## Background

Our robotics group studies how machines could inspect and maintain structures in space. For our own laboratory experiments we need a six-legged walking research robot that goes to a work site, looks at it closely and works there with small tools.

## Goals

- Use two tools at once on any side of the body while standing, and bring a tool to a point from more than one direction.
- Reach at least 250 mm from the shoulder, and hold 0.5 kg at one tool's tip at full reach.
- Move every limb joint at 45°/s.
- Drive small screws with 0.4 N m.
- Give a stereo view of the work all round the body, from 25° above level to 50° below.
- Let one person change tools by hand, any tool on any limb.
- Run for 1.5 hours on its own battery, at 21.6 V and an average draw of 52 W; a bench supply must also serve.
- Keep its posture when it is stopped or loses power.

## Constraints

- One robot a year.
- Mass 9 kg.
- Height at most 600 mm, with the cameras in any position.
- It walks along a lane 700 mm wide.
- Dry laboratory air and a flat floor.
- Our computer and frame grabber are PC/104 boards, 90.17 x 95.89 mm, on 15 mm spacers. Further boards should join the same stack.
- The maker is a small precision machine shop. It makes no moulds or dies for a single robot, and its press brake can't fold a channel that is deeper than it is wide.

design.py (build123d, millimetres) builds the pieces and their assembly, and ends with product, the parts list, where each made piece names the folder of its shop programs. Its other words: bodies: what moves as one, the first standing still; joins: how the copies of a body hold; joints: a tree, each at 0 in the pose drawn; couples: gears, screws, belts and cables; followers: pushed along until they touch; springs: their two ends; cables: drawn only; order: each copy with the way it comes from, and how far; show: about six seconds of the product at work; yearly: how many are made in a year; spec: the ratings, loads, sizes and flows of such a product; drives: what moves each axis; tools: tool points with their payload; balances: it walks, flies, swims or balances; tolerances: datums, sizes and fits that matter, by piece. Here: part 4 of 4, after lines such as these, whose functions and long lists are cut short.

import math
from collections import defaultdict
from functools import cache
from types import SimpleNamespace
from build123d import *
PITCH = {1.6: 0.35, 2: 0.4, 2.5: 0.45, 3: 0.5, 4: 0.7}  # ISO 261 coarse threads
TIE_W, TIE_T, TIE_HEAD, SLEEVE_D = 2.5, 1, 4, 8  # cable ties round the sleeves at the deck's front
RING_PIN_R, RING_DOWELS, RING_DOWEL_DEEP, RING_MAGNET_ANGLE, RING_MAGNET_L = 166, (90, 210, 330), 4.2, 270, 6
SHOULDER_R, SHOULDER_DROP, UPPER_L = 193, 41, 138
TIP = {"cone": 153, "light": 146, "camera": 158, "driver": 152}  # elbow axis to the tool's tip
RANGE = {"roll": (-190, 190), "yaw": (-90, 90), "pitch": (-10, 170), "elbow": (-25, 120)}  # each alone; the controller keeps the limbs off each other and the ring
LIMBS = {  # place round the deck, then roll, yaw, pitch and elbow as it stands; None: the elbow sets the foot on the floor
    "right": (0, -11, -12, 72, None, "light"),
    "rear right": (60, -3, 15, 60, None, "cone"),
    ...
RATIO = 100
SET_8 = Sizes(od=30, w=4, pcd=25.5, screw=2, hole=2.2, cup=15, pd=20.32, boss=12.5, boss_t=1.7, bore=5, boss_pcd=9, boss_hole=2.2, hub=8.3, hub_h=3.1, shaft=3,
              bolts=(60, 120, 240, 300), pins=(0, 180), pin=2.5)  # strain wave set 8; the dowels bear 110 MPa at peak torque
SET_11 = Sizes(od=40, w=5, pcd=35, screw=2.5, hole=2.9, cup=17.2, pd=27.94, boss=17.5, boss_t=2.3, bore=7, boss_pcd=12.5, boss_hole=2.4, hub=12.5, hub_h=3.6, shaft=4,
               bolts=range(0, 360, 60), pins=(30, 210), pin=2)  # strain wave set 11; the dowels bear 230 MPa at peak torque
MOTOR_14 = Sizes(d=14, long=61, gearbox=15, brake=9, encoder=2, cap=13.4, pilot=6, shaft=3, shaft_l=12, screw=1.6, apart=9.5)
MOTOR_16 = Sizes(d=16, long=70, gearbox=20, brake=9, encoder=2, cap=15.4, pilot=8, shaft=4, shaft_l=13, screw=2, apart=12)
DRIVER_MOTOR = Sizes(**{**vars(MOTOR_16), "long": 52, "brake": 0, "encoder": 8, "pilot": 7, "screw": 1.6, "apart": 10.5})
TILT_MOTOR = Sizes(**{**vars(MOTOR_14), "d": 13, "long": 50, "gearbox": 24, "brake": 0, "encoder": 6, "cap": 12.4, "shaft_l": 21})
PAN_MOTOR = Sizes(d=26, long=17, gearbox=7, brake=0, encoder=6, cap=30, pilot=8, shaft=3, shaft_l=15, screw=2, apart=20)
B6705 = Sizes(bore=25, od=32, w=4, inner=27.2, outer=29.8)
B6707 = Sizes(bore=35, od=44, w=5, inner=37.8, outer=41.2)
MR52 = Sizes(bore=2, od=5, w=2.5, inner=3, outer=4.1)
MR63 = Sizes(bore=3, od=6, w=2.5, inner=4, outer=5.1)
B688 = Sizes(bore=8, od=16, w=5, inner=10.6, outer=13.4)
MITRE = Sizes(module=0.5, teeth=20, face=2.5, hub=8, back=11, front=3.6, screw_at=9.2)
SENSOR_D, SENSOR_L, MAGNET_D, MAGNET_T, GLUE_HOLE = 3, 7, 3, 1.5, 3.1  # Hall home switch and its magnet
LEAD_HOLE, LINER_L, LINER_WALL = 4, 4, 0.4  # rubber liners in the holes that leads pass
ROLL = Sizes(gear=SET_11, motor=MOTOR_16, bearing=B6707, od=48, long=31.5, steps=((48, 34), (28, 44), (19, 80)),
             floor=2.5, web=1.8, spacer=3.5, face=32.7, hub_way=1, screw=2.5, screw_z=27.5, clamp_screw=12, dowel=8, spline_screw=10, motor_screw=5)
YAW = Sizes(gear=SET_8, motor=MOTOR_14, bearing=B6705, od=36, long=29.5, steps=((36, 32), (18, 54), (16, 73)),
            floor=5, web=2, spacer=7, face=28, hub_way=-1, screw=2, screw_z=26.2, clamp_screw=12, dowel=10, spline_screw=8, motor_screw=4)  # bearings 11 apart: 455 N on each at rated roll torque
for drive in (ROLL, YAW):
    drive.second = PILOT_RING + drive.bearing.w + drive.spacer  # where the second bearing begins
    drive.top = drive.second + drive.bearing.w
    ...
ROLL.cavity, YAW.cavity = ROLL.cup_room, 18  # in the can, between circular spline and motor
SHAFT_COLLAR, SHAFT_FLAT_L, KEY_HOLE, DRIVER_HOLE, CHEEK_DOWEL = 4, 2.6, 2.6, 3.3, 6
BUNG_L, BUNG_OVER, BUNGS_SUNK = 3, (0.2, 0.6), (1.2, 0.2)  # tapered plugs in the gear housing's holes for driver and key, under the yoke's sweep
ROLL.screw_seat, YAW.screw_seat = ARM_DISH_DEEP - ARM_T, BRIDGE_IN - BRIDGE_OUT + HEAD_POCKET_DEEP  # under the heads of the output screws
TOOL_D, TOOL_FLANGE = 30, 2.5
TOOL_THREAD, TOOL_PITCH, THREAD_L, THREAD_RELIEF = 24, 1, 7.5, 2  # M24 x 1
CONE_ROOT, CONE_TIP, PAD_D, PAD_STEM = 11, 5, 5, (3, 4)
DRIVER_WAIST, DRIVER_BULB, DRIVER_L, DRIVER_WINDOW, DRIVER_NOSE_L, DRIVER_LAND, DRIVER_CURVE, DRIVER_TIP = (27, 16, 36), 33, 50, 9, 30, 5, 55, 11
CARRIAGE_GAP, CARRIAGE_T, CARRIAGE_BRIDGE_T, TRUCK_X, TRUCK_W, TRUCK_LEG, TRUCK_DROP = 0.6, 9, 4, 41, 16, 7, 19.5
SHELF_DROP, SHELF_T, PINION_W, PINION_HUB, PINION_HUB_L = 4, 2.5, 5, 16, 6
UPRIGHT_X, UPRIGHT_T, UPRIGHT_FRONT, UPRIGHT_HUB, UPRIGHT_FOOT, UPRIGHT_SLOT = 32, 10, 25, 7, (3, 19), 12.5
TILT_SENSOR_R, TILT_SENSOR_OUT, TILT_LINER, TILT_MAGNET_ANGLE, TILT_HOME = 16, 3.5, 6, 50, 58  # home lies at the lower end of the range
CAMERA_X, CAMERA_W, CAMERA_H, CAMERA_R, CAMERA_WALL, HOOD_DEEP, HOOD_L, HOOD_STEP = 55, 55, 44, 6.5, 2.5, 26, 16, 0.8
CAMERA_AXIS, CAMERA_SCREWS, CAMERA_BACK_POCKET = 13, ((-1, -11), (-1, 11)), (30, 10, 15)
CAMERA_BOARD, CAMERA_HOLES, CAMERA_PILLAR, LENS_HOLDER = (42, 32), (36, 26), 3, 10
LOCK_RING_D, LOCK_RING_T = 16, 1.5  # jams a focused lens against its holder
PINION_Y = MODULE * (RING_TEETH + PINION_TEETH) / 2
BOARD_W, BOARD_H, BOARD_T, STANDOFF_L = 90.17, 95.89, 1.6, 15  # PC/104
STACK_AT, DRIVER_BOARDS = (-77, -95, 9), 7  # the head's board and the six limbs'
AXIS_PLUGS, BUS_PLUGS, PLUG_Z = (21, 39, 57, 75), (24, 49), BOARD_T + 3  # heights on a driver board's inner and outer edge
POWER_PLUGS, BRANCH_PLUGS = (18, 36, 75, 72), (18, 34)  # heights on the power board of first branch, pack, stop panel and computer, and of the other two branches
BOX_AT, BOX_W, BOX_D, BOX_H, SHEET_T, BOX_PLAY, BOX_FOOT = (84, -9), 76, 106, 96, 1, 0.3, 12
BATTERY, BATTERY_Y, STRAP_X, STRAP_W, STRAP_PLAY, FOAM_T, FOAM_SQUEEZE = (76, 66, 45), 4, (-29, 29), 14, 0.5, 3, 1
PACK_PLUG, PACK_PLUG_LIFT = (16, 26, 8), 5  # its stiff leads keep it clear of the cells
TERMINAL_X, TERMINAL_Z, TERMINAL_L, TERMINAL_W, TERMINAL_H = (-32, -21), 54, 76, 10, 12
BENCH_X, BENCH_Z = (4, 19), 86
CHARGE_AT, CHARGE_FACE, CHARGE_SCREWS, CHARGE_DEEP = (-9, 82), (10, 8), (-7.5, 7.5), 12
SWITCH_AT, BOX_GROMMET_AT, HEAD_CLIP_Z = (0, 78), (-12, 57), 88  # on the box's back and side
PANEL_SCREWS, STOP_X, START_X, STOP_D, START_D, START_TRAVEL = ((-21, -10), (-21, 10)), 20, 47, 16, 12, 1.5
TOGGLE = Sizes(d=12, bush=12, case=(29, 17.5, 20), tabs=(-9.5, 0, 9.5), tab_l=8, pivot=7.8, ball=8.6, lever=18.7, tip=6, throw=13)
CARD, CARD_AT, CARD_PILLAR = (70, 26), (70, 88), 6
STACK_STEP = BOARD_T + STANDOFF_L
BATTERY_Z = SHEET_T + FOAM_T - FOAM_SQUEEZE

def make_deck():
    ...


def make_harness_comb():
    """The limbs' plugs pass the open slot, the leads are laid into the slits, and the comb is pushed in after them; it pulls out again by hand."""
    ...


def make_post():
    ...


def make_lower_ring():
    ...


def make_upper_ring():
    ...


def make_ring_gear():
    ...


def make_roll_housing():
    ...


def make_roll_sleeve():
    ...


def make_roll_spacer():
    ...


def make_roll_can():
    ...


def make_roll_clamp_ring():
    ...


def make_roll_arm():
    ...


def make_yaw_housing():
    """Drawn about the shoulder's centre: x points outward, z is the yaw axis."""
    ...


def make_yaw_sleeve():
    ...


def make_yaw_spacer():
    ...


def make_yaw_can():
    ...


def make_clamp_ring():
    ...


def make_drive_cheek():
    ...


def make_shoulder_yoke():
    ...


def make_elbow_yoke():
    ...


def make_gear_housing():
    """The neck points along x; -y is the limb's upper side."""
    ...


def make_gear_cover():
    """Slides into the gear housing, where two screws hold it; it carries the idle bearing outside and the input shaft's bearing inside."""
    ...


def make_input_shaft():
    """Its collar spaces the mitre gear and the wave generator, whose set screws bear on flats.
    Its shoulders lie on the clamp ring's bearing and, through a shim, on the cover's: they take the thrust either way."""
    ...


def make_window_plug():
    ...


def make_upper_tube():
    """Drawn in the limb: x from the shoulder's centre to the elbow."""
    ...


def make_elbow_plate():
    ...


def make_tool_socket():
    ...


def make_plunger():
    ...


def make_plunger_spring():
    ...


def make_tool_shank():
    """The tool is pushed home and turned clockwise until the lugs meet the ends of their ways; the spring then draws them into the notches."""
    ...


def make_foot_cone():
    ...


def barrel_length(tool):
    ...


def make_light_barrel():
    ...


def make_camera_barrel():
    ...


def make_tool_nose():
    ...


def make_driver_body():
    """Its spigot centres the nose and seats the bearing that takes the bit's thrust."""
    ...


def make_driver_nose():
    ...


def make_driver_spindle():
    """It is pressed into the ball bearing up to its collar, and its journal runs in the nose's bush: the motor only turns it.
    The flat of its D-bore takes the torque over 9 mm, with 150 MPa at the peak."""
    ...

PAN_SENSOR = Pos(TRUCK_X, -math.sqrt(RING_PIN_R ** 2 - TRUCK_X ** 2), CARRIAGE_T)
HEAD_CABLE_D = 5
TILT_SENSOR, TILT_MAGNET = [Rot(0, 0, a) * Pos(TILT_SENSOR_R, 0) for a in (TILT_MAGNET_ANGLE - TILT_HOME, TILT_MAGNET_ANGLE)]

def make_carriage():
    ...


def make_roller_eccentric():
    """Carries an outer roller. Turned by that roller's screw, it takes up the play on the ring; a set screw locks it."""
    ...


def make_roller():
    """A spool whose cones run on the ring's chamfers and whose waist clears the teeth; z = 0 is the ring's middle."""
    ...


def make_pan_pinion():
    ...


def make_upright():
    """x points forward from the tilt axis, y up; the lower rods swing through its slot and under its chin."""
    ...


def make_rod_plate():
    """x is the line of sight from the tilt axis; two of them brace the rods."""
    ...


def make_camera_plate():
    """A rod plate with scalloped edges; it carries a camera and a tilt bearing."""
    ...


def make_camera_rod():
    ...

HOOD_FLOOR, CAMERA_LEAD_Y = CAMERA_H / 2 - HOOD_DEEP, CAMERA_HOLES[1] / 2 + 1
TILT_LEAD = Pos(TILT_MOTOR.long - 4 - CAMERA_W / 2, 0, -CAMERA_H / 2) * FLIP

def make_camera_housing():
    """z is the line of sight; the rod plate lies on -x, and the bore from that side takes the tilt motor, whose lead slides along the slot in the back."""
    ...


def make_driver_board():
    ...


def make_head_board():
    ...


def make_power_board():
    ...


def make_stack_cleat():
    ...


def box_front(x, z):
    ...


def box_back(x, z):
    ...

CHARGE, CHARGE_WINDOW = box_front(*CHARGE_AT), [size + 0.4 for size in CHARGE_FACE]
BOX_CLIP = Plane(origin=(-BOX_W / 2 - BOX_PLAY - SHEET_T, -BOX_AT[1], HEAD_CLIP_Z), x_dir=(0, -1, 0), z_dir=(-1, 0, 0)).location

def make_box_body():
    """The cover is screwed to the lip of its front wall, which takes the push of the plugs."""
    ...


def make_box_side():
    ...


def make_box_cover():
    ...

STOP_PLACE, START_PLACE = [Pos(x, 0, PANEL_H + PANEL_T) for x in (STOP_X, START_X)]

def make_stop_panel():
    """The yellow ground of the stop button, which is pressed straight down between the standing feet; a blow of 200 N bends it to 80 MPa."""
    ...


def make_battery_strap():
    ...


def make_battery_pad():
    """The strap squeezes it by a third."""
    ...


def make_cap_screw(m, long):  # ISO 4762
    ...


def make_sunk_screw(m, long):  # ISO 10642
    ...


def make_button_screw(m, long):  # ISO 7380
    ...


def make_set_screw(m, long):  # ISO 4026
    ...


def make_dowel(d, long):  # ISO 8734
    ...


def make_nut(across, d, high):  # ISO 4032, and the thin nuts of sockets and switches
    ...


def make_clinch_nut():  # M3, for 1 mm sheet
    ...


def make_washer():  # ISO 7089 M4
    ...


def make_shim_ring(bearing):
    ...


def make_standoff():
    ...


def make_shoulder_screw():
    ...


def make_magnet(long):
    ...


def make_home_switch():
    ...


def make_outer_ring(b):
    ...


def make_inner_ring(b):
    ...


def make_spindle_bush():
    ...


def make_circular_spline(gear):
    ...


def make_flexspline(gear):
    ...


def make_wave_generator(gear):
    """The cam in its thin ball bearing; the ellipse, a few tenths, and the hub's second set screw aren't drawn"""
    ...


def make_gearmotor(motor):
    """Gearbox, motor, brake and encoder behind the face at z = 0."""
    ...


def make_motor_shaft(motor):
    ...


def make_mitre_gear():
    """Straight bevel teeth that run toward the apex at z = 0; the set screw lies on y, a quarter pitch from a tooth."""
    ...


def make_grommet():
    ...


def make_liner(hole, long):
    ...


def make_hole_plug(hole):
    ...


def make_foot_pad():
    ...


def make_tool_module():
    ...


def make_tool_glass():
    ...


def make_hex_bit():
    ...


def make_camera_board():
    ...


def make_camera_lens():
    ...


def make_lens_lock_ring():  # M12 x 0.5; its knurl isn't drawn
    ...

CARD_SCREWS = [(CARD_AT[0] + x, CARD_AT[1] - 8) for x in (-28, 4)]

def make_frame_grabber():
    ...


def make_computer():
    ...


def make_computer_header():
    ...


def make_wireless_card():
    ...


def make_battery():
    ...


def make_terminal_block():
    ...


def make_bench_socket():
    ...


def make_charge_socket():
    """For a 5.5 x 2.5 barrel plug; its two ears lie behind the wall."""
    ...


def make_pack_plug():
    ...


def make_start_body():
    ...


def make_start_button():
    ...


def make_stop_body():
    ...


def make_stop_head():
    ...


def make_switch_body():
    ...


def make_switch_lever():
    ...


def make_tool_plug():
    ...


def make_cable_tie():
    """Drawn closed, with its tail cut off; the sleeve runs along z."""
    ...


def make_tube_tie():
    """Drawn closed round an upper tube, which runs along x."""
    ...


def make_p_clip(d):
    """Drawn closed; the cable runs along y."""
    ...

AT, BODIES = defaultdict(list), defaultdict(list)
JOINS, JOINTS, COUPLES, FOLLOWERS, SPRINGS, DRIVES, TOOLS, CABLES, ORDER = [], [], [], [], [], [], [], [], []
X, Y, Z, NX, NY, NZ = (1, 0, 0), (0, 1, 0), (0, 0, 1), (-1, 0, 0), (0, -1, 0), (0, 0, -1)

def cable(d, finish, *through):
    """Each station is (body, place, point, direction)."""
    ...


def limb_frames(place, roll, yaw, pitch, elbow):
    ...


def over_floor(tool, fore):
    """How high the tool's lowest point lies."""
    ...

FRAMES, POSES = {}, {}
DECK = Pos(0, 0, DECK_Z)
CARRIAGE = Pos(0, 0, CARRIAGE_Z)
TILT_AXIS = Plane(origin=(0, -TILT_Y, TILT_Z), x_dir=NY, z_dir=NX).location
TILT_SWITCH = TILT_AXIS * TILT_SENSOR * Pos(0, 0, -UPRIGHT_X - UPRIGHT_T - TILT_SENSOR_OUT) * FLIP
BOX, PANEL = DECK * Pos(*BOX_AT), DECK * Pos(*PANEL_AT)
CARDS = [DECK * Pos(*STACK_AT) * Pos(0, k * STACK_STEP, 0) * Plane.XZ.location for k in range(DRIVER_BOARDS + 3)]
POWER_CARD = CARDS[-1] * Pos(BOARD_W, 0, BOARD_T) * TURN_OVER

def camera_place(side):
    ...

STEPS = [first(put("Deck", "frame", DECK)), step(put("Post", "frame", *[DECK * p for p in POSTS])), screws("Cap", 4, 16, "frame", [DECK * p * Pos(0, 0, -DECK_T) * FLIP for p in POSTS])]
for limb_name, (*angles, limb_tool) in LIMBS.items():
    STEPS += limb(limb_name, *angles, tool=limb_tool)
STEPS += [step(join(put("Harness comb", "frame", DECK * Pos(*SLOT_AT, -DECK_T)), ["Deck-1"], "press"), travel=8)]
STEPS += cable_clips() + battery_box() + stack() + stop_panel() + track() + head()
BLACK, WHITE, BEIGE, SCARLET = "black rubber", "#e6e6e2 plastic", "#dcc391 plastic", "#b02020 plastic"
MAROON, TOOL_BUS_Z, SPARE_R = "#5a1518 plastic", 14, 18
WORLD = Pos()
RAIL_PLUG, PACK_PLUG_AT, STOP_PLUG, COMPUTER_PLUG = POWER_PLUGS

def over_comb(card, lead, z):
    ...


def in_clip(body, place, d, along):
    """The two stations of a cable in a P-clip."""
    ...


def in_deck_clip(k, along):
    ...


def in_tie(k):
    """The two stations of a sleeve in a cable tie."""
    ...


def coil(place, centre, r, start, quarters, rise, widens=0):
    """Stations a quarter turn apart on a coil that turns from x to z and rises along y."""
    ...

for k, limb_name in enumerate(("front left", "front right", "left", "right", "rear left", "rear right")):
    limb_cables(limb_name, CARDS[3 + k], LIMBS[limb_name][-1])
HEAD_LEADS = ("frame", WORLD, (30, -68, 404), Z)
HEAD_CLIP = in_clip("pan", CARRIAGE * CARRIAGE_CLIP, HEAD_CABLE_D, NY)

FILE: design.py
cable(HEAD_CABLE_D, BEIGE, HEAD_LEADS, ("frame", WORLD, (16, -84, 428), (-1, -1, 0.3)), ("frame", WORLD, (6, -110, 420), (0.4, -0.5, -1)), ("frame", WORLD, (24, -112, 402), (0.6, 0.2, -1)),
      *coil(WORLD, (50, -99, 360), 19, 180, 8, 1.6, 1), ("frame", WORLD, (34, -72, 334), (0.5, 1, 0)), ("frame", WORLD, (39, -30, 354), (0, 1, 0.8)), *in_clip("frame", BOX * BOX_CLIP, HEAD_CABLE_D, Y),
      ("frame", WORLD, (28, 16, 440), (-1, 0.6, 0.6)), ("pan", WORLD, (-16, -8, 446), (-0.3, -1, 0)), *HEAD_CLIP)
for source, height in ((CARDS[2], AXIS_PLUGS[0]), (CARDS[2], AXIS_PLUGS[1]), (CARDS[1], 70)):  # pan, tilt, and the cameras' 12 V and video
    cable(2.5, BEIGE, ("frame", source, (BOARD_W - 1, height, PLUG_Z), X), HEAD_LEADS)
PAN_LEAD = ("pan", WORLD, (0, -PINION_Y + 10, 458), (0, -1, 0))
cable(2.5, BEIGE, HEAD_CLIP[1], ("pan", WORLD, (0, -162, 448), (0, -1, 0.8)), PAN_LEAD, ("pan", CARRIAGE, (0, -PINION_Y, SHELF_T - SHELF_DROP + PAN_MOTOR.long), NZ))
cable(1.2, BLACK, ("pan", CARRIAGE * PAN_SENSOR, (0, 0, 0), Z), ("pan", CARRIAGE, (TRUCK_X - 8, -172, CARRIAGE_T + 7), (-1, -1, 0)), (*PAN_LEAD[:3], (-1, 0, 0.3)))  # pan home switch
cable(1.2, BLACK, ("pan", TILT_SWITCH, (0, 0, -SENSOR_L), NZ), ("pan", TILT_AXIS * TILT_SENSOR, (0, 0, -UPRIGHT_X), Z), ("pan", TILT_AXIS, (20, -8, 3 - UPRIGHT_X), (0.3, -1, 0)),
      ("pan", TILT_AXIS, (-2, -25, 3 - UPRIGHT_X), (-1, -0.3, 0)), ("pan", TILT_AXIS, (-10, -42, 4 - UPRIGHT_X), (0, -1, 0.3)), ("pan", WORLD, (12, -144, 440), NX), (*HEAD_CLIP[1][:3], Y))  # tilt home switch, between the paths of the rods
for side in (-1, 1):  # power and video of each camera, and the tilt motor's lead
    at, out = camera_place(side), [HEAD_CLIP[1], ("pan", WORLD, (-9 * side, -146, 441), (-side, 0, 0)), ("pan", WORLD, (-18 * side, -114, 446), (0, 1, 0.6))]
    cable(2, BLACK, *out, ("tilt", at, (-25, 0, -CAMERA_H / 2 - 18), X), ("tilt", at, (0, CAMERA_LEAD_Y, -CAMERA_H / 2 + 2), Z), ("tilt", at, (0, CAMERA_LEAD_Y, HOOD_FLOOR + CAMERA_PILLAR), Z))
    if side > 0:
        cable(2, BLACK, *out, ("tilt", at, (-5, 0, -CAMERA_H / 2 - 16), X), ("tilt", at * TILT_LEAD, (0, 0, 5), NZ), ("tilt", at * TILT_LEAD, (0, 0, CAMERA_AXIS + (TILT_MOTOR.d - CAMERA_H) / 2), NZ))
TOOL_BUS = [(*over_comb(card, 2, TOOL_BUS_Z)[:3], Y) for card in CARDS[3:-1]]  # it joins each limb's harness
SPARE = coil(WORLD, (37, -74, 353), 9, 90, 10, 0.7)
cable(2.5, MAROON, ("frame", WORLD, (42, -74, 374), NZ), *SPARE, *TOOL_BUS)
for source, height in ((CARDS[2], AXIS_PLUGS[2]), (CARDS[2], AXIS_PLUGS[3]), (CARDS[1], 50)):  # driver, work light and close-up camera
    cable(2, MAROON, ("frame", source, (BOARD_W - 1, height, PLUG_Z), X), ("frame", WORLD, (42, -74, 374), NZ))
cable(11, "#c3cfe0 plastic", ("frame", CARDS[0], (42, 71, BOARD_T), (-0.5, -0.5, 1)), ("frame", WORLD, (-72, -113, 362), (-1, 0, -1)), ("frame", WORLD, (-110, -92, 326), (-0.4, 1, -0.4)),
      ("frame", WORLD, (-118, 10, 322), Y), ("frame", WORLD, (-112, 52, 362), (0, 0.4, 1)), ("frame", POWER_CARD, (BOARD_W - 1, COMPUTER_PLUG, PLUG_Z), NX))  # the computer's supply, watchdog and stop signals, in a sleeve
TERMINALS = [BOX * box_front(x, TERMINAL_Z) for x in TERMINAL_X]
cable(SLEEVE_D, WHITE, ("frame", CARDS[0], (3.5, 16, BOARD_T + 9), Z), *in_tie(0), *in_tie(1), ("frame", WORLD, (24, -112, 328), (0.3, 1, 0.4)),
      ("frame", TERMINALS[0], (0, -17.5, TERMINAL_H), (0.6, 0.3, -1)))  # CAN bus, in a sleeve
cable(3, SCARLET, ("frame", TERMINALS[0], (0, -7.5, TERMINAL_H), Z), ("frame", TERMINALS[0], (5.5, 0, TERMINAL_H + 12), (0.6, 1, 0)), ("frame", TERMINALS[1], (0, 7.5, TERMINAL_H), NZ))  # links between the blocks
cable(SLEEVE_D, "#c8dfbf plastic", ("frame", TERMINALS[0], (0, -27.5, TERMINAL_H), (-0.3, -1, 1)), ("frame", WORLD, (30, -108, 319), (-0.1, -1, 0)), *in_tie(2), *in_tie(3),
      *in_deck_clip(1, NY), ("frame", WORLD, (126.8, -65.2, 318), (0.6, 0.8, 0)), ("frame", WORLD, (139, -42, 317), Y), ("frame", WORLD, (139, 28, 317), Y), ("frame", WORLD, (122, 58, 318), (-1, 1, 0)),
      *in_deck_clip(2, Y), ("frame", WORLD, (56, 80, 322), (-1, -0.2, 0.2)), ("frame", POWER_CARD, (1, RAIL_PLUG, PLUG_Z), X))  # first branch, logic rail and their return, clear of the cover's screws
cable(5, SCARLET, ("frame", TERMINALS[1], (0, -27.5, TERMINAL_H), (0, -1, 1)), ("frame", DECK, (50, -84, 6), (-1, 0.3, -0.3)), *in_deck_clip(0, NY), ("frame", DECK, (0, -74, 4), NX), ("frame", DECK, (STACK_AT[0] - 8, -70, 5), NX),
      ("frame", CARDS[2], (0, BUS_PLUGS[0], PLUG_Z), X))  # under the stack to the head board
BRANCH_CARDS = (7, 5)  # where the other two branches enter
for height, k in zip(BRANCH_PLUGS, BRANCH_CARDS):
    cable(4, SCARLET, ("frame", POWER_CARD, (BOARD_W - 1, height, PLUG_Z), X), ("frame", CARDS[k], (-17 - height / 3, height - 6, -STACK_STEP), Z), ("frame", CARDS[k], (0, BUS_PLUGS[0], PLUG_Z), X))
for k in range(3, DRIVER_BOARDS + 2):  # jumpers; between two branches they carry only CAN
    cable(2.5 if k in BRANCH_CARDS else 5, BLACK, ("frame", CARDS[k - 1], (0, BUS_PLUGS[1], PLUG_Z), NX), ("frame", CARDS[k - 1], (-17, sum(BUS_PLUGS) / 2, PLUG_Z - STACK_STEP / 2), (0, -1, -0.7)),
          ("frame", CARDS[k], (0, BUS_PLUGS[0], PLUG_Z), X))
OUTLET, SWITCH, PACK_TOP = BOX * box_back(*BOX_GROMMET_AT), BOX * box_back(*SWITCH_AT), BOX * Pos(0, BATTERY_Y, BATTERY_Z + BATTERY[2])
FORK = ("frame", OUTLET, (0, 0, -9), Z)
PACK_TAB, COMMON_TAB, BENCH_TAB = [(x, 0, -SHEET_T - TOGGLE.case[2] - TOGGLE.tab_l) for x in TOGGLE.tabs[::-1]]
PLUG_ENDS = [[("frame", PACK_TOP, (x, side * PACK_PLUG[1] / 2, PACK_PLUG_LIFT + PACK_PLUG[2] / 2), Y) for side in (-1, 1)] for x in (-5.5, -2.5, 2.5, 5.5)]  # plus, minus, and the charging port's two
cable(5, SCARLET, FORK, ("frame", OUTLET, (0, 0, 4), Z), ("frame", WORLD, (46, 72, 362), NX), ("frame", POWER_CARD, (1, PACK_PLUG_AT, PLUG_Z), X))  # supply of the power board
for (inlet, _), d, colour in zip(PLUG_ENDS, (2.4, 2.4, 1.6, 1.6), (SCARLET, BLACK, BLACK, SCARLET)):
    cable(d, colour, ("frame", PACK_TOP, (inlet[2][0], -27, 0), (0, 0.3, 1)), inlet)
cable(2.4, SCARLET, PLUG_ENDS[0][1], ("frame", PACK_TOP, (-14, 22, 12), (-0.3, -0.5, 1)), ("frame", PACK_TOP, (-13, 6, 24), Z), ("frame", SWITCH, PACK_TAB, Z))
cable(2.4, BLACK, PLUG_ENDS[1][1], FORK)
for (_, outlet), x, colour in zip(PLUG_ENDS[2:], (-3, 3), (BLACK, SCARLET)):
    cable(1.6, colour, outlet, ("frame", PACK_TOP, (16 + x / 2, 16, 10), NY), ("frame", BOX * CHARGE, (x, 0, -CHARGE_DEEP - 3), Z))
cable(2.4, SCARLET, ("frame", SWITCH, COMMON_TAB, NZ), ("frame", OUTLET, (-8, 12, -42), (0.3, -1, 0.8)), FORK)
cable(2.4, SCARLET, ("frame", BOX * box_front(BENCH_X[0], BENCH_Z), (0, 0, -21), NZ), ("frame", SWITCH, BENCH_TAB, Z))
cable(2.4, BLACK, ("frame", BOX * box_front(BENCH_X[1], BENCH_Z), (0, 0, -21), NZ), ("frame", BOX, (2, -5, 70), (-1, 1, -0.4)), FORK)
BUTTON_LEADS = ("frame", PANEL, (START_X - 7, -16, 56), (0, -0.8, 1))
cable(4, SCARLET, BUTTON_LEADS, ("frame", WORLD, (46, 61, 391), (-1, -0.3, 0.6)), ("frame", POWER_CARD, (1, STOP_PLUG, PLUG_Z), X))  # both stop contacts and the start button
for place, tab in [(STOP_PLACE, (x, y, -33)) for x in (-4, 4) for y in (-4, 4)] + [(START_PLACE, (x, 0, -22)) for x in (-2.5, 2.5)]:
    cable(1.2, SCARLET, ("frame", PANEL * place, tab, NZ), BUTTON_LEADS)

# ---------------------------------------------------------------- pieces

ALLOY, SOFT_ALLOY, SHEET, ACETAL, STAINLESS = "aluminium 7075-T6", "aluminium 6061-T6", "aluminium 5052-H32", "acetal (POM)", "stainless steel 303"
RED, DARK, GREY, CREAM = "#b23a48 anodised aluminium", "#2c2c2e anodised aluminium", "#5f6165 anodised aluminium", "#e9e2d0 plastic"
PIECES = {}


def made(material, finish, *names, **more):
    for name in names:
        PIECES[name] = {"folder": name.lower().replace(" ", "_"), "material": material, "finish": finish, **more}


def bought(sold_as, *parts, **more):
    """Each part is (name, material, finish, grams); one of many materials is listed by that of its case"""
    for k, (name, material, finish, grams) in enumerate(parts):
        PIECES[name] = {"bought": sold_as, "material": material, "finish": finish, "grams": grams, **(more if k == 0 else {})}


def thread(male, d, z0, z1, pitch=None, at=(0, 0)):
    return {"male": male, "d": d, "pitch": pitch or PITCH[d], "from": [*at, z0], "to": [*at, z1]}


def cross_thread(r0, r1, z):
    return {"male": False, "d": 2, "pitch": PITCH[2], "from": [0, r0, z], "to": [0, r1, z]}


def stud_thread(z):
    return thread(True, TOOL_THREAD, z + THREAD_RELIEF, z + THREAD_L, TOOL_PITCH)


NUT_THREAD = thread(False, TOOL_THREAD, 0, THREAD_L + 1, TOOL_PITCH)
made(SOFT_ALLOY, "#c9a23c anodised aluminium", "Deck")
made(ACETAL, "white plastic", "Post", "Pan pinion")
made(ACETAL, CREAM, "Lower ring", "Upper ring")
made(ACETAL, "#d98a78 plastic", "Ring gear")
made(ACETAL, "black plastic", "Roller", "Plunger")
made(ALLOY, RED, "Roll housing", "Roll arm", "Yaw housing", "Shoulder yoke", "Elbow yoke", "Drive cheek", "Gear housing", "Gear cover")
made(SOFT_ALLOY, RED, "Roll can", "Yaw can", "Upright", "Rod plate", "Camera housing")
made(ALLOY, "aluminium", "Roll sleeve", "Yaw sleeve", "Roll clamp ring", "Clamp ring")
made(SOFT_ALLOY, "aluminium", "Roll spacer", "Yaw spacer")
made(STAINLESS, "stainless steel", "Input shaft", "Camera rod", "Driver spindle", "Roller eccentric")
made("rubber NBR", "black rubber", "Window plug", "Harness comb")
made("foam", "black rubber", "Battery pad")
made(SOFT_ALLOY, DARK, "Upper tube")
made(SOFT_ALLOY, GREY, "Elbow plate", "Carriage")
made(SOFT_ALLOY, "#47484b anodised aluminium", "Tool socket")
made(ALLOY, "#47484b anodised aluminium", "Tool shank", threads=[stud_thread(TOOL_FLANGE)])
made(SOFT_ALLOY, DARK, "Foot cone", threads=[NUT_THREAD])
made(SOFT_ALLOY, DARK, "Light barrel", threads=[NUT_THREAD, stud_thread(barrel_length("light"))])
made(SOFT_ALLOY, DARK, "Camera barrel", threads=[NUT_THREAD, stud_thread(barrel_length("camera"))])
made(SOFT_ALLOY, GREY, "Tool nose", threads=[NUT_THREAD])
made(SOFT_ALLOY, "aluminium", "Driver body", threads=[NUT_THREAD, stud_thread(DRIVER_L)])
made(SOFT_ALLOY, "aluminium", "Driver nose", threads=[NUT_THREAD])
made("spring steel", "steel", "Plunger spring")
made("FR4", "green plastic", "Driver board", "Head board", "Power board")
made(SHEET, "aluminium", "Stack cleat", "Battery strap", "Box body", "Box side", "Box cover")
made(SHEET, "#e6c21e paint", "Stop panel")
made(SOFT_ALLOY, RED, "Camera plate")

for series, gear, torque, grams in ((8, SET_8, 2.4, (13, 5, 8)), (11, SET_11, 5, (25, 10, 15))):
    sold_as = f"strain wave reducer, cup component set {series}, {RATIO} to 1, {torque} N m, boss reamed for two dowels" + ", hub bored 4" * (gear is SET_11)
    bought(sold_as, (f"Wave generator {series}", "alloy steel 42CrMo4", "steel", grams[2]), (f"Circular spline {series}", "cast iron", "steel", grams[0]),
           threads=[cross_thread(gear.shaft / 2, gear.hub / 2, gear.w + gear.hub_h / 2)])
    bought(sold_as, (f"Flexspline {series}", "alloy steel 42CrMo4", "steel", grams[1]), flexible=True)
for name, size, sold_as, grams in (("Gearmotor 14", MOTOR_14, "coreless DC gear motor 14 mm 24 V 6 W, 6.6 to 1, with encoder and 4 mN m spring brake 18 V 1 W", 48),
                                   ("Gearmotor 16", MOTOR_16, "coreless DC gear motor 16 mm 24 V 10 W, 10 to 1, with encoder and 6 mN m spring brake 18 V 1 W", 74),
                                   ("Driver motor", DRIVER_MOTOR, "coreless DC gear motor 16 mm 18 V 3 W, 370 to 1, with encoder and side lead", 48),
                                   ("Tilt motor", TILT_MOTOR, "coreless DC gear motor 13 mm 24 V 1.5 W, 370 to 1, with encoder", 33),
                                   ("Pan motor", PAN_MOTOR, "flat DC gear motor 26 mm 24 V 1.5 W, 54 to 1, with encoder", 35)):
    bought(sold_as, (name, "stainless steel 303", "steel", grams), (f"{name} shaft", "stainless steel 420", "steel", 1),
           threads=[thread(False, size.screw, 0, -3.5, at=(x * size.apart / 2, 0)) for x in (-1, 1)])
for number, size, grams in (("6705", B6705, 7), ("6707", B6707, 15), ("MR52", MR52, 0.2), ("MR63", MR63, 0.3)):
    bought(f"shielded ball bearing {number}-ZZ, {size.bore} x {size.od} x {size.w}",
           *[(f"Bearing {number} {ring} ring", "bearing steel 100Cr6", "steel", round(share * grams, 2)) for ring, share in (("outer", 0.65), ("inner", 0.35))])
PIECES.update({f"Bearing 688 {ring} ring": {"bought": "BEARING 688"} for ring in ("outer", "inner")})
bought("wrapped composite bush 6 x 8 x 6", ("Spindle bush", "steel DC01", "tin", 1))
for d, long in ((2, 8), (2.5, 6), (2.5, 10), (3, 10), (3, 20)):
    bought(f"hardened dowel pin {d} m6 x {long}, steel, ISO 8734", (f"Dowel {d}x{long}", "hardened shaft steel", "steel", round(d * d * long / 163, 2)))
STANDARDS = {"Cap screw": "ISO4762", "Countersunk screw": "ISO10642", "Button screw": "ISO7380", "Set screw": "ISO4026"}
PIECES.update({name: {"bought": name.replace(kind, standard)} for name in AT for kind, standard in STANDARDS.items() if name.startswith(kind)})
for name in ("Cap screw M2x4", "Cap screw M2x10", "Cap screw M3x8", "Button screw M2.5x5", "Button screw M2.5x6", "Set screw M2.5x4"):
    PIECES[name]["finish"] = "stainless steel"
PIECES.update({"Nut M3": {"bought": "ISO4032 M3"}, "Nut M4": {"bought": "ISO4032 M4"}, "Clinch nut M3": {"bought": "CLINCH M3"}, "Washer M4": {"bought": "ISO7089 M4"},
               "Magnet": {"bought": "MAGNET 3x1.5"}, "Ring magnet": {"bought": "MAGNET 3x6"}, "Tilt magnet": {"bought": "MAGNET 3x6"}})
bought("mitre gear, module 0.5, 20 teeth, bore 3", ("Mitre gear", "steel C45", "steel", 2.5), threads=[cross_thread(1.5, MITRE.hub / 2, MITRE.screw_at)])
bought("Hall proximity switch 3 x 7, 5 V, 5 mT, with lead", ("Home switch", "stainless steel 303", "black plastic", 0.3))
bought("rubber grommet for an 8 mm hole, 8 x 5, 1 mm panel", ("Grommet", "rubber CR", "black rubber", 0.5), flexible=True)
for d in (5, 8):
    bought(f"nylon P-clip {d} mm, 10 wide, M4, black", (f"P-clip {d}", "PA6", "black plastic", round(0.35 + d / 20, 2)), flexible=True)
bought("cable tie 2.5 x 100, nylon, 80 N", ("Cable tie", "PA6", "black plastic", 0.1), flexible=True)
bought("cable tie 2.5 x 150, nylon, 80 N", ("Tube tie", "PA6", "black plastic", 0.3), flexible=True)
bought("shim ring 2 x 3 x 0.2, from a set in steps of 0.02", ("Shim ring", "stainless steel 304", "stainless steel", 0.006))
bought("shim ring 25 x 27.2 x 0.2, from a set in steps of 0.02", ("Idle bearing shim", "stainless steel 304", "stainless steel", 0.14))
bought("inline plug and socket, 10 poles, latching, 1 A", ("Tool plug", "PA6", "#8d8f90 plastic", 1.5))

bought("inline plug and socket, keyed, 2 poles 30 A and 2 poles 5 A", ("Pack plug", "PA6", "#d9b820 plastic", 5))
for kind, hole, long in (("Lead", LEAD_HOLE, LINER_L), ("Roll switch", GLUE_HOLE, ROLL.liner), ("Yaw switch", GLUE_HOLE, YAW.liner), ("Tilt switch", GLUE_HOLE, TILT_LINER)):
    bought(f"rubber sleeve grommet {hole:g} x {long:g}", (f"{kind} grommet", "rubber CR", "black rubber", round(long / 200, 2)))
for kind, hole in (("Driver", DRIVER_HOLE), ("Key", KEY_HOLE)):
    bought(f"tapered rubber plug for a {hole:g} mm hole, NBR, cut to {BUNG_L} long", (f"{kind} hole plug", "rubber NBR", "black rubber", round(hole / 90, 2)))
bought("polyurethane stem bumper 5 mm", ("Foot pad", "TPU", "black rubber", 0.1))
bought("LED spot module 17 x 44, 18 to 24 V 1 W", ("Light module", SOFT_ALLOY, "aluminium", 14))
bought("bullet camera module 17 x 44, 12 V 1 W", ("Camera module", SOFT_ALLOY, "black paint", 18))
bought("glass window 17 x 1.5", ("Tool glass", "glass", "clear", 0.9))
bought("hexagon bit 2.5 mm, ground shank 3 h6", ("Hex bit", "tool steel O1", "steel", 0.6))
bought("monochrome board camera module 42 x 32, 12 V 1.5 W", ("Camera board", "FR4", "#34402c plastic", 10), threads=[thread(False, 12, CAMERA_PILLAR + BOARD_T + LENS_HOLDER, CAMERA_PILLAR + BOARD_T + 2, 0.5)])
bought("board lens 3.6 mm, M12 x 0.5", ("Camera lens", SOFT_ALLOY, "black paint", 4), threads=[thread(True, 12, 4, 12, 0.5)])
bought("knurled lock ring for a board lens, M12 x 0.5, 16 x 1.5", ("Lens lock ring", SOFT_ALLOY, "black paint", 0.35), threads=[thread(False, 12, 0, LOCK_RING_T, 0.5)])
bought("shoulder screw 4 x 16, M3, 12.9", ("Shoulder screw", "alloy steel 42CrMo4", "steel", 2.7), threads=[thread(True, 3, 0, -7)])
bought("male-female hexagon standoff M3 x 15 + 6, 5.5 across flats, aluminium", ("Standoff", SOFT_ALLOY, "aluminium", 1), threads=[thread(True, 3, 0, -6), thread(False, 3, STANDOFF_L, STANDOFF_L - 6)])
bought("PC/104 computer module with CAN, 5 V 6 W", ("Computer", "FR4", "#232326 plastic", 88), ("Computer header", "PBT-GF30", "#4f7fc4 plastic", 8),
       threads=[thread(False, 2, BOARD_T + CARD_PILLAR, BOARD_T, at=p) for p in CARD_SCREWS])
bought("PC/104 frame grabber, 4 inputs, 5 V 2 W", ("Frame grabber", "FR4", "green plastic", 70))
bought("wireless network card, 5 V 1 W", ("Wireless card", "FR4", "#3c8a46 plastic", 10))
bought("lithium-ion pack 21.6 V 4 Ah with protection board 25 A, charging port and thermistor", ("Battery", "PVC", "#2f5fa8 plastic", 440))
bought("terminal block, 12 ways, 5 mm pitch, 300 V 15 A", ("Terminal block", "PA6", "#6fae78 plastic", 18))
bought("4 mm socket, hole 8.2 mm, 24 A, 60 V", ("Bench socket", "PA6", "#cdb52e plastic", 2.8), threads=[thread(True, 8, 0, -14, 0.75)])
bought("DC panel socket 5.5 x 2.5 with two M2 ears, 30 V 5 A", ("Charge socket", "PA6", "black plastic", 2.5), threads=[thread(False, 2, -SHEET_T, -SHEET_T - 3, at=(0, y)) for y in CHARGE_SCREWS])
bought("momentary push button for a 12.2 hole, 1 NO, 36 V 2 A", ("Start body", "stainless steel 303", "stainless steel", 5), ("Start button", "ABS", "green plastic", 0.4), threads=[thread(True, START_D, 0, -12, 0.75)])
bought("emergency stop button for a 16.2 hole, latching, 2 NC, 240 V 1.5 A", ("Stop body", "PA6", "black plastic", 12), ("Stop head", "ABS", "red plastic", 8), threads=[thread(True, STOP_D, 0, -12, 1)])
bought("changeover toggle switch for a 12.2 hole, centre off, 28 V DC 20 A", ("Switch body", "bakelite", "black plastic", 19), ("Switch lever", "brass C360", "chrome", 5.5), threads=[thread(True, TOGGLE.d, 0, TOGGLE.bush, 1)])
PANEL_NUTS = {"Nut M8x0.75": (10, 8, 2, 0.75), "Nut M12x0.75": (14, 12, 2, 0.75), "Nut M12x1": (14, 12, 2, 1), "Nut M16x1": (19, 16, 2.5, 1)}  # across flats, thread, height, pitch
for name, (across, d, high, pitch) in PANEL_NUTS.items():
    bought(f"thin panel nut M{d}x{pitch}, hexagon {across}, {high} thick, brass", (name, "brass C360", "nickel", round(d * high / 22, 1)), threads=[thread(False, d, 0, high, pitch)])

# ---------------------------------------------------------------- at work


def moves(name, *angles):
    return {f"{name} {axis}": round(angle, 1) for axis, angle in zip(RANGE, angles)}


# As it stands, the weight lies 8 mm behind the two side feet. Before it takes a load on a raised tool it leans back by LEAN, which leaves 20 mm with the payload.
# It walks with its feet REACH outside the shoulders, which asks 2 N m of a pitch joint.
LEAN, REACH, STRIDE, LIFT, SKIM = 30, 42, 30, 12, 0.4
TRIPODS = [list(LIMBS)[k::2] for k in (0, 1)]


def planted(name, spot, lift=0, yaw=None):
    """The moves that hold a limb's tool over a spot of the floor: with that yaw, or else without roll."""
    (place, *_, tool), z = LIMBS[name], lift + PAD_D
    for _ in range(5):
        p = (FRAMES[name][0].inverse() * Pos(*spot, z)).position
        turn = math.degrees(math.atan2(p.Y, p.X)) if yaw is None else yaw
        roll = math.degrees(math.atan2(p.Y, -p.Z) - math.asin(p.X * math.tan(math.radians(turn)) / math.hypot(p.Y, p.Z)))
        q = ((Rot(roll, 0, 0) * Rot(0, 0, turn)).inverse() * Pos(p)).position
        elbow = math.acos((q.length ** 2 - UPPER_L ** 2 - TIP[tool] ** 2) / (2 * UPPER_L * TIP[tool]))
        pitch = math.atan2(-q.Z, q.X) - math.atan2(TIP[tool] * math.sin(elbow), UPPER_L + TIP[tool] * math.cos(elbow))
        angles = (roll, turn, math.degrees(pitch), math.degrees(elbow))
        z += lift + SKIM - over_floor(tool, limb_frames(place, *angles)[-1])
    return moves(name, *[to - now for to, now in zip(angles, POSES[name])])


def leaned(names, back):
    """The standing limbs keep their feet where they are, and the body moves back over them."""
    tips = {name: (FRAMES[name][-1] * Pos(TIP[LIMBS[name][-1]], 0, 0)).position for name in names}
    return {joint: to for name, tip in tips.items() for joint, to in planted(name, (tip.X, tip.Y - back), yaw=POSES[name][1]).items()}


def stepping(names, ahead, lift=0):
    """Feet at their walking places, so much ahead of them."""
    homes = {name: Vector(SHOULDER_R + REACH, 0).rotate(Axis.Z, LIMBS[name][0]) for name in names}
    return {joint: to for name, home in homes.items() for joint, to in planted(name, (home.X, home.Y - ahead), lift).items()}


STANDING, RAISED = [[name for name in LIMBS if (LIMBS[name][4] is None) == stands] for stands in (True, False)]
LAST_TO_LIFT = [name for name in TRIPODS[1] if name in STANDING]
SHOW = [{"move": {"main switch": TOGGLE.throw}, "seconds": 0.2}, {"move": {"start button": START_TRAVEL}, "seconds": 0.1},
        {"move": {"start button": 0, "pan": -15, "tilt": 20, **leaned(STANDING, LEAN), **moves("front left", -10, 10, 8, -12), **moves("front right", 8, -8, 4, -16)}, "seconds": 0.8},  # leans back, and brings both tools to the work
        {"move": {"driver": 150, "front left elbow": -8, "pan": 0}, "seconds": 0.9},  # runs a screw in
        {"move": {**stepping(RAISED, STRIDE / 2), "tilt": -30, "pan": 50}, "seconds": 1.9}]  # looks round, and sets both tools down as feet
for beat, seconds in enumerate((0.7, 0.45, 0.6, 0.45, 0.45, 0.45), 1):  # walks forward on alternate tripods
    pace, share = divmod(beat - 1, 2)
    swing, stance, ahead = TRIPODS[pace % 2], TRIPODS[1 - pace % 2], share * STRIDE / 2
    feet = stepping(swing, ahead, LIFT * (1 - share)) | stepping(stance, -ahead) | (leaned(LAST_TO_LIFT, LEAN - STRIDE / 2 - ahead) if pace == 0 else {})
    SHOW.append({"move": {**feet, "pan": 50 + 12 * beat}, "seconds": seconds})

if __name__ == "__main__":
    assembly = Compound(children=[
        *[place * make_deck() for place in AT["Deck"]],  # Deck
        *[place * make_post() for place in AT["Post"]],  # Post
        *[place * make_pan_pinion() for place in AT["Pan pinion"]],  # Pan pinion
        *[place * make_lower_ring() for place in AT["Lower ring"]],  # Lower ring
        *[place * make_upper_ring() for place in AT["Upper ring"]],  # Upper ring
        *[place * make_ring_gear() for place in AT["Ring gear"]],  # Ring gear
        *[place * make_roller() for place in AT["Roller"]],  # Roller
        *[place * make_plunger() for place in AT["Plunger"]],  # Plunger
        *[place * make_roll_housing() for place in AT["Roll housing"]],  # Roll housing
        *[place * make_roll_arm() for place in AT["Roll arm"]],  # Roll arm
        *[place * make_yaw_housing() for place in AT["Yaw housing"]],  # Yaw housing
        *[place * make_shoulder_yoke() for place in AT["Shoulder yoke"]],  # Shoulder yoke
        *[place * make_elbow_yoke() for place in AT["Elbow yoke"]],  # Elbow yoke
        *[place * make_drive_cheek() for place in AT["Drive cheek"]],  # Drive cheek
        *[place * make_gear_housing() for place in AT["Gear housing"]],  # Gear housing
        *[place * make_gear_cover() for place in AT["Gear cover"]],  # Gear cover
        *[place * make_roll_can() for place in AT["Roll can"]],  # Roll can
        *[place * make_yaw_can() for place in AT["Yaw can"]],  # Yaw can
        *[place * make_upright() for place in AT["Upright"]],  # Upright
        *[place * make_rod_plate() for place in AT["Rod plate"]],  # Rod plate
        *[place * make_camera_plate() for place in AT["Camera plate"]],  # Camera plate
        *[place * make_camera_housing() for place in AT["Camera housing"]],  # Camera housing
        *[place * make_roll_sleeve() for place in AT["Roll sleeve"]],  # Roll sleeve
        *[place * make_yaw_sleeve() for place in AT["Yaw sleeve"]],  # Yaw sleeve
        *[place * make_roll_clamp_ring() for place in AT["Roll clamp ring"]],  # Roll clamp ring
        *[place * make_clamp_ring() for place in AT["Clamp ring"]],  # Clamp ring
        *[place * make_roll_spacer() for place in AT["Roll spacer"]],  # Roll spacer
        *[place * make_yaw_spacer() for place in AT["Yaw spacer"]],  # Yaw spacer
        *[place * make_input_shaft() for place in AT["Input shaft"]],  # Input shaft
        *[place * make_camera_rod() for place in AT["Camera rod"]],  # Camera rod
        *[place * make_driver_spindle() for place in AT["Driver spindle"]],  # Driver spindle
        *[place * make_roller_eccentric() for place in AT["Roller eccentric"]],  # Roller eccentric
        *[place * make_window_plug() for place in AT["Window plug"]],  # Window plug
        *[place * make_harness_comb() for place in AT["Harness comb"]],  # Harness comb
        *[place * make_battery_pad() for place in AT["Battery pad"]],  # Battery pad
        *[place * make_upper_tube() for place in AT["Upper tube"]],  # Upper tube
        *[place * make_elbow_plate() for place in AT["Elbow plate"]],  # Elbow plate
        *[place * make_carriage() for place in AT["Carriage"]],  # Carriage
        *[place * make_tool_socket() for place in AT["Tool socket"]],  # Tool socket
        *[place * make_tool_shank() for place in AT["Tool shank"]],  # Tool shank
        *[place * make_foot_cone() for place in AT["Foot cone"]],  # Foot cone
        *[place * make_light_barrel() for place in AT["Light barrel"]],  # Light barrel
        *[place * make_camera_barrel() for place in AT["Camera barrel"]],  # Camera barrel
        *[place * make_tool_nose() for place in AT["Tool nose"]],  # Tool nose
        *[place * make_driver_body() for place in AT["Driver body"]],  # Driver body
        *[place * make_driver_nose() for place in AT["Driver nose"]],  # Driver nose
        *[place * make_plunger_spring() for place in AT["Plunger spring"]],  # Plunger spring
        *[place * make_driver_board() for place in AT["Driver board"]],  # Driver board
        *[place * make_head_board() for place in AT["Head board"]],  # Head board
        *[place * make_power_board() for place in AT["Power board"]],  # Power board
        *[place * make_stack_cleat() for place in AT["Stack cleat"]],  # Stack cleat
        *[place * make_battery_strap() for place in AT["Battery strap"]],  # Battery strap
        *[place * make_box_body() for place in AT["Box body"]],  # Box body
        *[place * make_box_side() for place in AT["Box side"]],  # Box side
        *[place * make_box_cover() for place in AT["Box cover"]],  # Box cover
        *[place * make_stop_panel() for place in AT["Stop panel"]],  # Stop panel
        *[place * make_wave_generator(SET_8) for place in AT["Wave generator 8"]],  # Wave generator 8
        *[place * make_circular_spline(SET_8) for place in AT["Circular spline 8"]],  # Circular spline 8
        *[place * make_flexspline(SET_8) for place in AT["Flexspline 8"]],  # Flexspline 8
        *[place * make_wave_generator(SET_11) for place in AT["Wave generator 11"]],  # Wave generator 11
        *[place * make_circular_spline(SET_11) for place in AT["Circular spline 11"]],  # Circular spline 11
        *[place * make_flexspline(SET_11) for place in AT["Flexspline 11"]],  # Flexspline 11
        *[place * make_gearmotor(MOTOR_14) for place in AT["Gearmotor 14"]],  # Gearmotor 14
        *[place * make_motor_shaft(MOTOR_14) for place in AT["Gearmotor 14 shaft"]],  # Gearmotor 14 shaft
        *[place * make_gearmotor(MOTOR_16) for place in AT["Gearmotor 16"]],  # Gearmotor 16
        *[place * make_motor_shaft(MOTOR_16) for place in AT["Gearmotor 16 shaft"]],  # Gearmotor 16 shaft
        *[place * make_gearmotor(DRIVER_MOTOR) for place in AT["Driver motor"]],  # Driver motor
        *[place * make_motor_shaft(DRIVER_MOTOR) for place in AT["Driver motor shaft"]],  # Driver motor shaft
        *[place * make_gearmotor(TILT_MOTOR) for place in AT["Tilt motor"]],  # Tilt motor
        *[place * make_motor_shaft(TILT_MOTOR) for place in AT["Tilt motor shaft"]],  # Tilt motor shaft
        *[place * make_gearmotor(PAN_MOTOR) for place in AT["Pan motor"]],  # Pan motor
        *[place * make_motor_shaft(PAN_MOTOR) for place in AT["Pan motor shaft"]],  # Pan motor shaft
        *[place * make_outer_ring(B6705) for place in AT["Bearing 6705 outer ring"]],  # Bearing 6705 outer ring
        *[place * make_inner_ring(B6705) for place in AT["Bearing 6705 inner ring"]],  # Bearing 6705 inner ring
        *[place * make_outer_ring(B6707) for place in AT["Bearing 6707 outer ring"]],  # Bearing 6707 outer ring
        *[place * make_inner_ring(B6707) for place in AT["Bearing 6707 inner ring"]],  # Bearing 6707 inner ring
        *[place * make_outer_ring(MR52) for place in AT["Bearing MR52 outer ring"]],  # Bearing MR52 outer ring
        *[place * make_inner_ring(MR52) for place in AT["Bearing MR52 inner ring"]],  # Bearing MR52 inner ring
        *[place * make_outer_ring(MR63) for place in AT["Bearing MR63 outer ring"]],  # Bearing MR63 outer ring
        *[place * make_inner_ring(MR63) for place in AT["Bearing MR63 inner ring"]],  # Bearing MR63 inner ring
        *[place * make_outer_ring(B688) for place in AT["Bearing 688 outer ring"]],  # Bearing 688 outer ring
        *[place * make_inner_ring(B688) for place in AT["Bearing 688 inner ring"]],  # Bearing 688 inner ring
        *[place * make_spindle_bush() for place in AT["Spindle bush"]],  # Spindle bush
        *[place * make_dowel(2, 8) for place in AT["Dowel 2x8"]],  # Dowel 2x8
        *[place * make_dowel(2.5, 6) for place in AT["Dowel 2.5x6"]],  # Dowel 2.5x6
        *[place * make_dowel(2.5, 10) for place in AT["Dowel 2.5x10"]],  # Dowel 2.5x10
        *[place * make_dowel(3, 10) for place in AT["Dowel 3x10"]],  # Dowel 3x10
        *[place * make_dowel(3, 20) for place in AT["Dowel 3x20"]],  # Dowel 3x20
        *[place * make_magnet(MAGNET_T) for place in AT["Magnet"]],  # Magnet
        *[place * make_magnet(RING_MAGNET_L) for place in AT["Ring magnet"]],  # Ring magnet
        *[place * make_magnet(RING_MAGNET_L) for place in AT["Tilt magnet"]],  # Tilt magnet
        *[place * make_mitre_gear() for place in AT["Mitre gear"]],  # Mitre gear
        *[place * make_home_switch() for place in AT["Home switch"]],  # Home switch
        *[place * make_grommet() for place in AT["Grommet"]],  # Grommet
        *[place * make_p_clip(5) for place in AT["P-clip 5"]],  # P-clip 5
        *[place * make_p_clip(8) for place in AT["P-clip 8"]],  # P-clip 8
        *[place * make_tool_plug() for place in AT["Tool plug"]],  # Tool plug
        *[place * make_pack_plug() for place in AT["Pack plug"]],  # Pack plug
        *[place * make_cable_tie() for place in AT["Cable tie"]],  # Cable tie
        *[place * make_tube_tie() for place in AT["Tube tie"]],  # Tube tie
        *[place * make_shim_ring(MR52) for place in AT["Shim ring"]],  # Shim ring
        *[place * make_shim_ring(B6705) for place in AT["Idle bearing shim"]],  # Idle bearing shim
        *[place * make_liner(LEAD_HOLE, LINER_L) for place in AT["Lead grommet"]],  # Lead grommet
        *[place * make_liner(GLUE_HOLE, ROLL.liner) for place in AT["Roll switch grommet"]],  # Roll switch grommet
        *[place * make_liner(GLUE_HOLE, YAW.liner) for place in AT["Yaw switch grommet"]],  # Yaw switch grommet
        *[place * make_liner(GLUE_HOLE, TILT_LINER) for place in AT["Tilt switch grommet"]],  # Tilt switch grommet
        *[place * make_hole_plug(DRIVER_HOLE) for place in AT["Driver hole plug"]],  # Driver hole plug
        *[place * make_hole_plug(KEY_HOLE) for place in AT["Key hole plug"]],  # Key hole plug
        *[place * make_foot_pad() for place in AT["Foot pad"]],  # Foot pad
        *[place * make_tool_module() for place in AT["Light module"]],  # Light module
        *[place * make_tool_module() for place in AT["Camera module"]],  # Camera module
        *[place * make_tool_glass() for place in AT["Tool glass"]],  # Tool glass
        *[place * make_hex_bit() for place in AT["Hex bit"]],  # Hex bit
        *[place * make_camera_board() for place in AT["Camera board"]],  # Camera board
        *[place * make_camera_lens() for place in AT["Camera lens"]],  # Camera lens
        *[place * make_lens_lock_ring() for place in AT["Lens lock ring"]],  # Lens lock ring
        *[place * make_shoulder_screw() for place in AT["Shoulder screw"]],  # Shoulder screw
        *[place * make_standoff() for place in AT["Standoff"]],  # Standoff
        *[place * make_computer() for place in AT["Computer"]],  # Computer
        *[place * make_computer_header() for place in AT["Computer header"]],  # Computer header
        *[place * make_frame_grabber() for place in AT["Frame grabber"]],  # Frame grabber
        *[place * make_wireless_card() for place in AT["Wireless card"]],  # Wireless card
        *[place * make_battery() for place in AT["Battery"]],  # Battery
        *[place * make_terminal_block() for place in AT["Terminal block"]],  # Terminal block
        *[place * make_bench_socket() for place in AT["Bench socket"]],  # Bench socket
        *[place * make_charge_socket() for place in AT["Charge socket"]],  # Charge socket

        *[place * make_start_body() for place in AT["Start body"]],  # Start body
        *[place * make_start_button() for place in AT["Start button"]],  # Start button
        *[place * make_stop_body() for place in AT["Stop body"]],  # Stop body
        *[place * make_stop_head() for place in AT["Stop head"]],  # Stop head
        *[place * make_switch_body() for place in AT["Switch body"]],  # Switch body
        *[place * make_switch_lever() for place in AT["Switch lever"]],  # Switch lever
        *[place * make_nut(*PANEL_NUTS["Nut M8x0.75"][:3]) for place in AT["Nut M8x0.75"]],  # Nut M8x0.75
        *[place * make_nut(*PANEL_NUTS["Nut M12x0.75"][:3]) for place in AT["Nut M12x0.75"]],  # Nut M12x0.75
        *[place * make_nut(*PANEL_NUTS["Nut M12x1"][:3]) for place in AT["Nut M12x1"]],  # Nut M12x1
        *[place * make_nut(*PANEL_NUTS["Nut M16x1"][:3]) for place in AT["Nut M16x1"]],  # Nut M16x1
        *[place * make_button_screw(2.5, 5) for place in AT["Button screw M2.5x5"]],  # Button screw M2.5x5
        *[place * make_button_screw(2.5, 6) for place in AT["Button screw M2.5x6"]],  # Button screw M2.5x6
        *[place * make_button_screw(4, 8) for place in AT["Button screw M4x8"]],  # Button screw M4x8
        *[place * make_cap_screw(1.6, 4) for place in AT["Cap screw M1.6x4"]],  # Cap screw M1.6x4
        *[place * make_cap_screw(1.6, 5) for place in AT["Cap screw M1.6x5"]],  # Cap screw M1.6x5
        *[place * make_cap_screw(1.6, 8) for place in AT["Cap screw M1.6x8"]],  # Cap screw M1.6x8
        *[place * make_cap_screw(2, 4) for place in AT["Cap screw M2x4"]],  # Cap screw M2x4
        *[place * make_cap_screw(2, 5) for place in AT["Cap screw M2x5"]],  # Cap screw M2x5
        *[place * make_cap_screw(2, 8) for place in AT["Cap screw M2x8"]],  # Cap screw M2x8
        *[place * make_cap_screw(2, 10) for place in AT["Cap screw M2x10"]],  # Cap screw M2x10
        *[place * make_cap_screw(2, 12) for place in AT["Cap screw M2x12"]],  # Cap screw M2x12
        *[place * make_cap_screw(2.5, 10) for place in AT["Cap screw M2.5x10"]],  # Cap screw M2.5x10
        *[place * make_cap_screw(3, 6) for place in AT["Cap screw M3x6"]],  # Cap screw M3x6
        *[place * make_cap_screw(3, 8) for place in AT["Cap screw M3x8"]],  # Cap screw M3x8
        *[place * make_cap_screw(3, 10) for place in AT["Cap screw M3x10"]],  # Cap screw M3x10
        *[place * make_cap_screw(3, 12) for place in AT["Cap screw M3x12"]],  # Cap screw M3x12
        *[place * make_cap_screw(4, 16) for place in AT["Cap screw M4x16"]],  # Cap screw M4x16
        *[place * make_sunk_screw(2, 6) for place in AT["Countersunk screw M2x6"]],  # Countersunk screw M2x6
        *[place * make_sunk_screw(2.5, 6) for place in AT["Countersunk screw M2.5x6"]],  # Countersunk screw M2.5x6
        *[place * make_sunk_screw(2.5, 12) for place in AT["Countersunk screw M2.5x12"]],  # Countersunk screw M2.5x12
        *[place * make_sunk_screw(3, 10) for place in AT["Countersunk screw M3x10"]],  # Countersunk screw M3x10
        *[place * make_sunk_screw(3, 16) for place in AT["Countersunk screw M3x16"]],  # Countersunk screw M3x16
        *[place * make_sunk_screw(4, 25) for place in AT["Countersunk screw M4x25"]],  # Countersunk screw M4x25
        *[place * make_nut(5.5, 3, 2.4) for place in AT["Nut M3"]],  # Nut M3
        *[place * make_nut(7, 4, 3.2) for place in AT["Nut M4"]],  # Nut M4
        *[place * make_clinch_nut() for place in AT["Clinch nut M3"]],  # Clinch nut M3
        *[place * make_set_screw(2, 3) for place in AT["Set screw M2x3"]],  # Set screw M2x3
        *[place * make_set_screw(2.5, 4) for place in AT["Set screw M2.5x4"]],  # Set screw M2.5x4
        *[place * make_set_screw(2.5, 6) for place in AT["Set screw M2.5x6"]],  # Set screw M2.5x6
        *[place * make_set_screw(3, 4) for place in AT["Set screw M3x4"]],  # Set screw M3x4
        *[place * make_set_screw(3, 5) for place in AT["Set screw M3x5"]],  # Set screw M3x5
        *[place * make_set_screw(4, 5) for place in AT["Set screw M4x5"]],  # Set screw M4x5
        *[place * make_washer() for place in AT["Washer M4"]],  # Washer M4
    ])

product = {
    "name": "Six-limbed research robot",
    "yearly": 1,
    "pieces": PIECES,
    "bodies": dict(BODIES),
    "joins": JOINS,
    "joints": JOINTS,
    "couples": COUPLES,
    "followers": FOLLOWERS,
    "springs": SPRINGS,
    "drives": DRIVES,
    "tools": TOOLS,
    "balances": True,  # it walks; without power its brakes hold it
    "cables": CABLES,
    # The dowels that carry torque sit in holes that are reamed together: the first piece of each pair is clamped to the second, and drilled and reamed through its holes; both are marked
    "tolerances": {"together": [["Roll arm", "Roll sleeve"], ["Shoulder yoke", "Yaw sleeve"], ["Yaw housing", "Roll arm"]]},
    "order": ORDER + STEPS,
    "show": SHOW,
    "spec": {"grams": 9000, "volts": 21.6, "watts": 52, "run_hours": 1.5},  # power and hours are estimates
}
